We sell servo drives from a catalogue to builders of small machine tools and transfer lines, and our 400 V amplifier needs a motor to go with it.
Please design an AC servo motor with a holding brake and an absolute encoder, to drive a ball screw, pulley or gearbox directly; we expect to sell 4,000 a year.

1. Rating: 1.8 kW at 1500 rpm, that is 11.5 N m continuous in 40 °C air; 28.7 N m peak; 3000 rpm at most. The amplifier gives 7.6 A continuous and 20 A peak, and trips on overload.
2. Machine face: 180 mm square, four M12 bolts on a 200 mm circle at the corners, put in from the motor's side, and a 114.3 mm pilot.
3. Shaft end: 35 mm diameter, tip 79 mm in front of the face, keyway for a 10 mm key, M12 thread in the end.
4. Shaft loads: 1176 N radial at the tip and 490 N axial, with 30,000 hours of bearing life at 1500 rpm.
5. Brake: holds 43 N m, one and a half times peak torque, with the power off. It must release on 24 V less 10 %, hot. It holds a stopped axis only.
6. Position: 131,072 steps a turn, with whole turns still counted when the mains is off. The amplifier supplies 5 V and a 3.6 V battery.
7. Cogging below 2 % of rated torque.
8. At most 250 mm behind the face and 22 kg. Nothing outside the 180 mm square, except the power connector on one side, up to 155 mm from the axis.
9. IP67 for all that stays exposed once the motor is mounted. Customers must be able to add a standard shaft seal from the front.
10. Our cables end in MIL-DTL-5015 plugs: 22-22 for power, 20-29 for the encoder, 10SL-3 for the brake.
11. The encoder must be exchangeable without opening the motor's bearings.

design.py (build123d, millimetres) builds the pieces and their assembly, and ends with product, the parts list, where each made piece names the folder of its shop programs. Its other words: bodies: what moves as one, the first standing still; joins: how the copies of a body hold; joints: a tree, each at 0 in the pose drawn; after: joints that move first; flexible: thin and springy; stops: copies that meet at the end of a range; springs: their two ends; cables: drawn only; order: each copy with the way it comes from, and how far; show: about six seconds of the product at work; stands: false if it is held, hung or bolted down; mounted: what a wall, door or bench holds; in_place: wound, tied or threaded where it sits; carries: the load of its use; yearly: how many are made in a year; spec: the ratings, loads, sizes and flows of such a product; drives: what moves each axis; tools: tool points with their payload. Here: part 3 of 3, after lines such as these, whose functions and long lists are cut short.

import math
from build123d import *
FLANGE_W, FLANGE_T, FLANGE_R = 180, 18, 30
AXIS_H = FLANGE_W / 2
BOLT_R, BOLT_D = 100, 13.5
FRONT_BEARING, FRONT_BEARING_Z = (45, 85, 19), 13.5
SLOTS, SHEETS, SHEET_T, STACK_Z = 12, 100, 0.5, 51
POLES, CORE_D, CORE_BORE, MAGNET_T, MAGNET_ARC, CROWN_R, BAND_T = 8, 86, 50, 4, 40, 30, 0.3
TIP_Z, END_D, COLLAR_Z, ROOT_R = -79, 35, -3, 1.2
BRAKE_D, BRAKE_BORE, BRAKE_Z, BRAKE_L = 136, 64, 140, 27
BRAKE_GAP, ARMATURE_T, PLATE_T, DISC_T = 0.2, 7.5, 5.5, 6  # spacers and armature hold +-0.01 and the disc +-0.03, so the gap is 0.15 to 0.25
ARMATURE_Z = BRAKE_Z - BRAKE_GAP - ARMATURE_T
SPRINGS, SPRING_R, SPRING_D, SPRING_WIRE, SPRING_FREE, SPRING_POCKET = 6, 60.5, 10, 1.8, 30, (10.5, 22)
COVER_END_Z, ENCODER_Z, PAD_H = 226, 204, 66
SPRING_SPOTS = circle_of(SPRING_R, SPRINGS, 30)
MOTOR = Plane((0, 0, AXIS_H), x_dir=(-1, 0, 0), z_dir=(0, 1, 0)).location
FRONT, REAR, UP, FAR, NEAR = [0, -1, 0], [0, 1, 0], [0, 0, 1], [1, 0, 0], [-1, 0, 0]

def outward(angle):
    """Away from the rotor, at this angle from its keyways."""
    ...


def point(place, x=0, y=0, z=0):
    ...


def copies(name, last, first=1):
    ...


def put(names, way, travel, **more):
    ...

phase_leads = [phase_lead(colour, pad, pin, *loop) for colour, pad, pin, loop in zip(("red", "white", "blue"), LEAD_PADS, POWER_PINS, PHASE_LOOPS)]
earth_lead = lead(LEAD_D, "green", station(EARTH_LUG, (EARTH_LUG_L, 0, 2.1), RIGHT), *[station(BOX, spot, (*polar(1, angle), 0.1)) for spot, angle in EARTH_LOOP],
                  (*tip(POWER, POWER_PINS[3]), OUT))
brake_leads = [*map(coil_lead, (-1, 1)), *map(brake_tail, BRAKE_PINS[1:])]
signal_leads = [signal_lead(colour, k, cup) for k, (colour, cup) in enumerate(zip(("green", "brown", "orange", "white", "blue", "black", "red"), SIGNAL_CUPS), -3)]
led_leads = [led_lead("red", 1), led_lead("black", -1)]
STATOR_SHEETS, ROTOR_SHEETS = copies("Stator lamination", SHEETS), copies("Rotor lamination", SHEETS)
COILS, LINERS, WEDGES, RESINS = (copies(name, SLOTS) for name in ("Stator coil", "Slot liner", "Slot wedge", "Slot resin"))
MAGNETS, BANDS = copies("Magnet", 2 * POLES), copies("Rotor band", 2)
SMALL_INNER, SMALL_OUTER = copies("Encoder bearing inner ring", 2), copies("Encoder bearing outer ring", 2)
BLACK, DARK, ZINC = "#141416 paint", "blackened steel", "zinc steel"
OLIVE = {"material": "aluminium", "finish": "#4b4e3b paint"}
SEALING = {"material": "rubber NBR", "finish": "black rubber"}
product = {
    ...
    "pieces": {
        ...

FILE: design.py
        "LED socket": {"bought": "JST PH header S2B-PH-K, 2 ways, 2 A", "material": "PA6", "finish": "white plastic", "grams": 0.2},
        "LED plug": {"bought": "JST PH keyed plug PHR-2 with contacts, 2 A", "material": "PA6", "finish": "orange plastic", "grams": 0.1},
        "Power receptacle": {"bought": "waterproof circular connector CE05-2A22-22PD, IP67, sealed insert, 4 pins, 500 V 46 A", **OLIVE, "grams": 55},
        "Encoder receptacle": {"bought": "waterproof circular connector 97F3102E20-29P, IP67, sealed insert, 17 pins, 13 A", **OLIVE, "grams": 42},
        "Brake receptacle": {"bought": "waterproof circular connector CE05-2A10SL-3PC, IP67, sealed insert, 3 pins, 13 A", **OLIVE, "grams": 12},
        "Power receptacle gasket": {"bought": "flange gasket MS52000, shell size 22", **SEALING, "grams": 1},
        "Encoder receptacle gasket": {"bought": "flange gasket MS52000, shell size 20", **SEALING, "grams": 1},
        "Brake receptacle gasket": {"bought": "flange gasket MS52000, shell size 10SL", **SEALING, "grams": 0.5},
        "Lead bush": {"bought": "two-wire sealing grommet for an 8 mm hole and 1.5 mm wires", "material": "silicone", "finish": "black rubber", "grams": 0.5},
        "Earth terminal": {"bought": "bare ring terminal 2.5 mm2, M4", "material": "copper, tinned", "finish": "tin", "grams": 1.2},
        "Earth washer": {"bought": "spring lock washer M4, DIN 127 B, 4.1 x 7.6 x 0.9", "material": "zinc steel", "finish": ZINC, "grams": 0.2},
        "Sealing washer": {"bought": "flat sealing ring DIN 7603 6 x 10 x 1, aluminium, for M6", "material": "aluminium", "finish": "aluminium", "grams": 0.13},
        "O-ring": {"bought": "ORING 155x2"},
        "Dowel": {"bought": "ISO2338 6x12"},
        # Metric screws go in with thread-locker, at 20 N m (M10), 5 (M6), 2.5 (M5), 1.3 (M4) and 0.6 (M3); the earth screw has its washer instead
        "Frame screw": {"bought": "ISO4762 M10x30", "finish": DARK},
        "Retainer screw": {"bought": "ISO4762 M5x35", "finish": DARK},
        "Brake screw": {"bought": "ISO4762 M6x25", "finish": DARK},
        "Plate screw": {"bought": "ISO10642 M6x35", "finish": DARK},
        "Cover screw": {"bought": "ISO4762 M4x14", "finish": DARK},
        "Hub screw": {"bought": "ISO4762 M4x14", "finish": ZINC},
        "Earth screw": {"bought": "ISO4762 M4x10", "finish": ZINC},
        "Box screw": {"bought": "ISO4762 M3x40", "finish": ZINC},
        "Mount screw": {"bought": "ISO4762 M3x6", "finish": ZINC},
        "Small screw": {"bought": "ISO7045 M3x8", "finish": ZINC},
        "Board screw": {"bought": "TAPPING 2.9x9.5", "finish": ZINC},
    },
    "bodies": {  # the brake's disc also floats along its spline, within the brake's gap
        "housing": ["Frame-1"],
        "rotor": ["Shaft-1", *ROTOR_SHEETS, "Core key-1", *MAGNETS, *BANDS, *copies("Balance ring", 2), "Front bearing inner ring-1", "Bearing circlip-1",
                  "Rear bearing inner ring-1", "Hub key-1", "Brake hub-1", "Hub circlip-1", "Brake disc-1",
                  *SMALL_INNER, "Encoder hub-1", "Code disc-1", "Turn magnet-1", "Hub screw-1"],
        "armature": ["Armature-1"],
    },

    "joins": [
        *[[one, other, "glue"] for stack in (STATOR_SHEETS, ROTOR_SHEETS) for one, other in zip(stack, stack[1:])],  # their bonding varnish
        [STATOR_SHEETS[SHEETS // 2], "Frame-1", "press"], *[[STATOR_SHEETS[k * SHEETS // 4], "Frame-1", "glue"] for k in (1, 3)],
        *[[sheet, "Shaft-1", "press"] for sheet in ROTOR_SHEETS],
        *[[name, "Shaft-1", "press"] for name in (*copies("Balance ring", 2), "Front bearing inner ring-1", "Rear bearing inner ring-1")],
        # each magnet is stuck to all the sheets under it, and the resin bonds all that it soaks
        *[[name, STATOR_SHEETS[SHEETS // 2], "glue"] for name in LINERS],
        *[[resin, other, "glue"] for resin, wedge, coil in zip(RESINS, WEDGES, COILS) for other in (wedge, coil)],
        *[[name, other, "glue"] for k, name in enumerate(MAGNETS) for other in (ROTOR_SHEETS[SHEETS // 4 + k // POLES * SHEETS // 2], BANDS[k // POLES])],
        *[[name, "Connection board-1", "solder"] for name in COILS], ["Lead potting-1", "Connection board-1", "glue"],
        *[[name, "Frame-1", "press"] for name in copies("Dowel", 2)],
        *[[name, "Rear bracket-1", "press"] for name in ("Bearing liner-1", "Lead bush-1")],
        *[[name, "Encoder board-1", "solder"] for name in ("Photodiode array-1", "Signal socket-1", "LED socket-1")],
        # the retaining compound cures while a weight of 25 N on the front inner ring takes the play out of both bearings
        *[[name, "Encoder carrier-1", "glue"] for name in SMALL_OUTER], *[[name, "Encoder hub-1", "glue"] for name in SMALL_INNER],
        *[[f"{name} plug-1", f"{name} socket-1", "press"] for name in ("Brake", "Signal", "LED")],  # held by their contacts and locks, as sold
        ["Brake coil-1", "Brake body-1", "glue"], ["Code disc-1", "Encoder hub-1", "glue"], ["Turn magnet-1", "Code disc-1", "glue"], ["Brake socket-1", "Encoder cover-1", "glue"],
        ["Grating-1", "Photodiode array-1", "glue"], ["Encoder LED-1", "Encoder carrier-1", "glue"], ["Rating label-1", "Frame-1", "glue"],
    ],
    "joints": [
        # the armature is no axis: the field of the brake's coil lifts it, and the springs drop it
        {"name": "brake", "type": "slide", "on": "housing", "moves": "armature", "at": point(MOTOR, z=ARMATURE_Z), "axis": REAR, "range": [0, BRAKE_GAP]},
        {"name": "shaft", "type": "hinge", "on": "housing", "moves": "rotor", "at": point(MOTOR, z=FRONT_BEARING_Z), "axis": FRONT, "after": {"brake": BRAKE_GAP}},
    ],
    "stops": [{"joint": "brake", "at": 0, "between": ["Armature-1", "Brake disc-1"]}, {"joint": "brake", "at": BRAKE_GAP, "between": ["Armature-1", "Brake body-1"]}],
    "springs": [{"copy": name, "from": ["armature", point(MOTOR, *spot, BRAKE_Z - BRAKE_GAP)], "to": ["housing", point(MOTOR, *spot, BRAKE_Z + SPRING_POCKET[1])]}
                for name, spot in zip(copies("Brake spring", SPRINGS), SPRING_SPOTS)],
    # 200 turns a phase give 1.56 N m/A with hot magnets; less the losses, 11.5 N m at 7.6 A and 28.7 N m at 20 A; direct drive, 3000 rpm at most
    "drives": [{"joint": "shaft", "by": ["Stator coil-1", "Magnet-1"], "rated": 11.5, "peak": 28.7, "speed": 18000, "brake": True}],
    "tools": [{"on": "Shaft-1", "at": point(MOTOR, z=TIP_Z), "payload_kg": 120}],
    # Supply rails; all come from the servo amplifier, which stands in a cabinet with the fuses, the overload trip, the stop circuit and the battery:
    #   400 V three-phase, 7.6 A, 20 A peak: power receptacle A, B, C -> 2.5 mm2 FEP leads, 600 V 200 C, soldered at both ends -> connection board -> 12 coils in star
    #   protective earth: power receptacle D -> 2.5 mm2 lead -> terminal on the frame -> stator, and by bare joint faces flange, bracket and box
    #   24 V, 0.77 A from the amplifier's brake relay: brake receptacle A, B -> 0.34 mm2 leads -> brake plug -> brake coil; a stop cuts it, and the springs brake
    #   5 V, 0.15 A and 3.6 V battery: encoder receptacle H, G and T, S -> signal plug -> encoder board; data on C, D; screen on J; the leads are drawn to the nearest cups
    #   20 mA from the encoder board -> LED plug -> LED
    "cables": [*phase_leads, earth_lead, *brake_leads, *signal_leads, *led_leads],
    "order": [
        {"group": "stator", "steps": [
            {"put": STATOR_SHEETS[:1]},
            *[put(sheet, REAR, 5) for sheet in STATOR_SHEETS[1:]],
            put("End insulator-1", FRONT, 30), put("End insulator-2", REAR, 30), put(LINERS, REAR, 70),
            {"put": COILS, "in_place": "wound"}, put(WEDGES, REAR, 80),
            # the board comes with its three phase leads soldered in
            put("Connection board-1", REAR, 15), put(copies("Board screw", 3), REAR, 15), {"put": ["Lead potting-1"], "in_place": "poured"},
            {"put": RESINS, "in_place": "poured"}]},
        {"group": "rotor", "steps": [
            {"put": ["Shaft-1"]},
            put("Balance ring-1", REAR, 160), put("Core key-1", outward(0), 20),
            {"group": "core", "steps": [{"put": ROTOR_SHEETS[:1]}, *[put(sheet, REAR, 5) for sheet in ROTOR_SHEETS[1:]]]},
            put("@core", REAR, 155), put("Balance ring-2", REAR, 105),
            *[put(MAGNETS[k::POLES], outward(360 * k / POLES), 15) for k in range(POLES)],
            {"put": BANDS, "in_place": "wound"},
            put("Hub key-1", outward(0), 20), put("Brake hub-1", REAR, 100), put("Hub circlip-1", REAR, 70),
            # both bearings are pressed on by their inner rings, while the shaft's other end stands on the anvil
            put(["Rear bearing inner ring-1", "Rear bearing outer ring-1"], REAR, 40),
            put("Bearing retainer-1", FRONT, 120),
            put(["Front bearing inner ring-1", "Front bearing outer ring-1"], FRONT, 120), put("Bearing circlip-1", FRONT, 100),
            put("Front flange-1", FRONT, 120), put("O-ring-1", REAR, 185), put("Bearing cover-1", FRONT, 100), put(copies("Retainer screw", 4), FRONT, 45)]},
        {"group": "brake", "steps": [
            {"put": ["Brake body-1"]},
            put("Brake coil-1", FRONT, 30), put(copies("Brake spring", SPRINGS), FRONT, 30), put(copies("Brake spacer", 3), FRONT, 20), put("Armature-1", FRONT, 25),
            put("Brake disc-1", FRONT, 20), put("Fixed plate-1", FRONT, 15), put(copies("Plate screw", 3), FRONT, 40)]},
        # the brake is bolted to the bracket on the bench, where its leads are drawn through the bush and then get their plug
        {"group": "bracket", "steps": [
            {"put": ["Rear bracket-1"]},
            put("Bearing liner-1", FRONT, 25), put("O-ring-2", FRONT, 15), put("Wave washer-1", FRONT, 30), put("@brake", FRONT, 15), put("Lead bush-1", REAR, 10),
            put(copies("Sealing washer", 3), REAR, 20), put(copies("Brake screw", 3), REAR, 35)]},
        {"group": "board", "steps": [
            {"put": ["Encoder board-1"]},
            put("Photodiode array-1", FRONT, 10), put("Grating-1", FRONT, 10), put(["Signal socket-1", "LED socket-1"], REAR, 10)]},
        # the encoder is finished on the bench: the board is trued by its signals while the hub turns, and then its screws are tightened
        {"group": "encoder", "steps": [
            {"put": ["Encoder carrier-1"]},
            put([SMALL_INNER[0], SMALL_OUTER[0]], FRONT, 10), put([SMALL_INNER[1], SMALL_OUTER[1]], REAR, 15), put("Encoder LED-1", REAR, 20),
            put("Encoder hub-1", REAR, 25), put("Code disc-1", REAR, 10), put("Turn magnet-1", REAR, 10),
            put("@board", REAR, 15), put("LED plug-1", [0, 0, -1], 10), put(copies("Small screw", 3), REAR, 15),
            put("Spring mount-1", FRONT, 10), put(copies("Mount screw", 2), FRONT, 15)]},
        {"group": "cover", "steps": [
            {"put": ["Encoder cover-1"]},
            put("Encoder receptacle gasket-1", UP, 10), put("Encoder receptacle-1", UP, 20), put(copies("Small screw", 7, 4), UP, 15),
            put("Brake receptacle gasket-1", FAR, 10), put("Brake receptacle-1", FAR, 20), put(copies("Small screw", 11, 8), FAR, 15),
            put("Brake socket-1", FRONT, 45), put("Brake plug-1", NEAR, 10)]},
        {"put": ["Frame-1"]},
        # the stator goes in to its shoulder on a mandrel that holds the phase leads in line with the frame's opening; 3 degrees off do no harm
        put("@stator", FRONT, 110), put("Dowel-1", FRONT, 15), put("Dowel-2", REAR, 15),
        put("@rotor", FRONT, 200), put(copies("Frame screw", 4), FRONT, 45),
        put("Box gasket-1", UP, 20), put("Earth terminal-1", UP, 10), put("Earth washer-1", UP, 10), put("Earth screw-1", UP, 15),
        # the four leads come up through gaskets and box to their cups; as the receptacle is lowered, the phases' slack is drawn down from the open rear and laid in its loops
        put("Connector box-1", UP, 15), put("Power receptacle gasket-1", UP, 10), put("Power receptacle-1", UP, 25), put(copies("Box screw", 4), UP, 45),
        # with 24 V on the brake, the bearing guides the bracket for 10 mm before the freed disc finds the slowly turned hub
        put("@bracket", REAR, 85), put(copies("Frame screw", 8, 5), REAR, 40),
        # its zero against the magnets is stored once it is on
        put("@encoder", REAR, 20), put("Hub screw-1", REAR, 20), put(copies("Mount screw", 4, 3), REAR, 30), put("Signal plug-1", UP, 10),
        put("Cover gasket-1", REAR, 35), put("@cover", REAR, 40), put(copies("Cover screw", 4), REAR, 45),
        put("Rating label-1", UP, 10),
    ],
    "show": [{"move": {"brake": BRAKE_GAP}, "seconds": 0.4}, {"move": {"shaft": 90}, "seconds": 0.6}, {"move": {"shaft": 180}, "seconds": 0.6},
             {"move": {"shaft": 1080}, "seconds": 2}, {"move": {"shaft": 0}, "seconds": 2}, {"move": {"brake": 0}, "seconds": 0.4}],
    "carries": [{"on": ["Shaft-1"], "newtons": 1176}, {"on": ["Shaft-1"], "newtons": 490, "way": REAR}],
    "stands": False,
    "mounted": ["Front flange-1"],
    "spec": {
        "size": [FLANGE_W, COVER_END_Z - TIP_Z, AXIS_H + 140],
        "grams": 19000,
        "mates": [["Front flange-1", f"PCD {2 * BOLT_R}"], ["Shaft-1", "M12"]],
        "volts": 400, "watts": 1800, "ip": 67,  # watts at the shaft; sealed but for the shaft's opening and the retainer's screws, inside the pilot
        "loads": [{"joint": "shaft", "newton_metres": 28.7}, {"on": "Shaft-1", "newtons": 1176, "way": [0, 0, -1], "at": point(MOTOR, z=TIP_Z)}],
    },
}
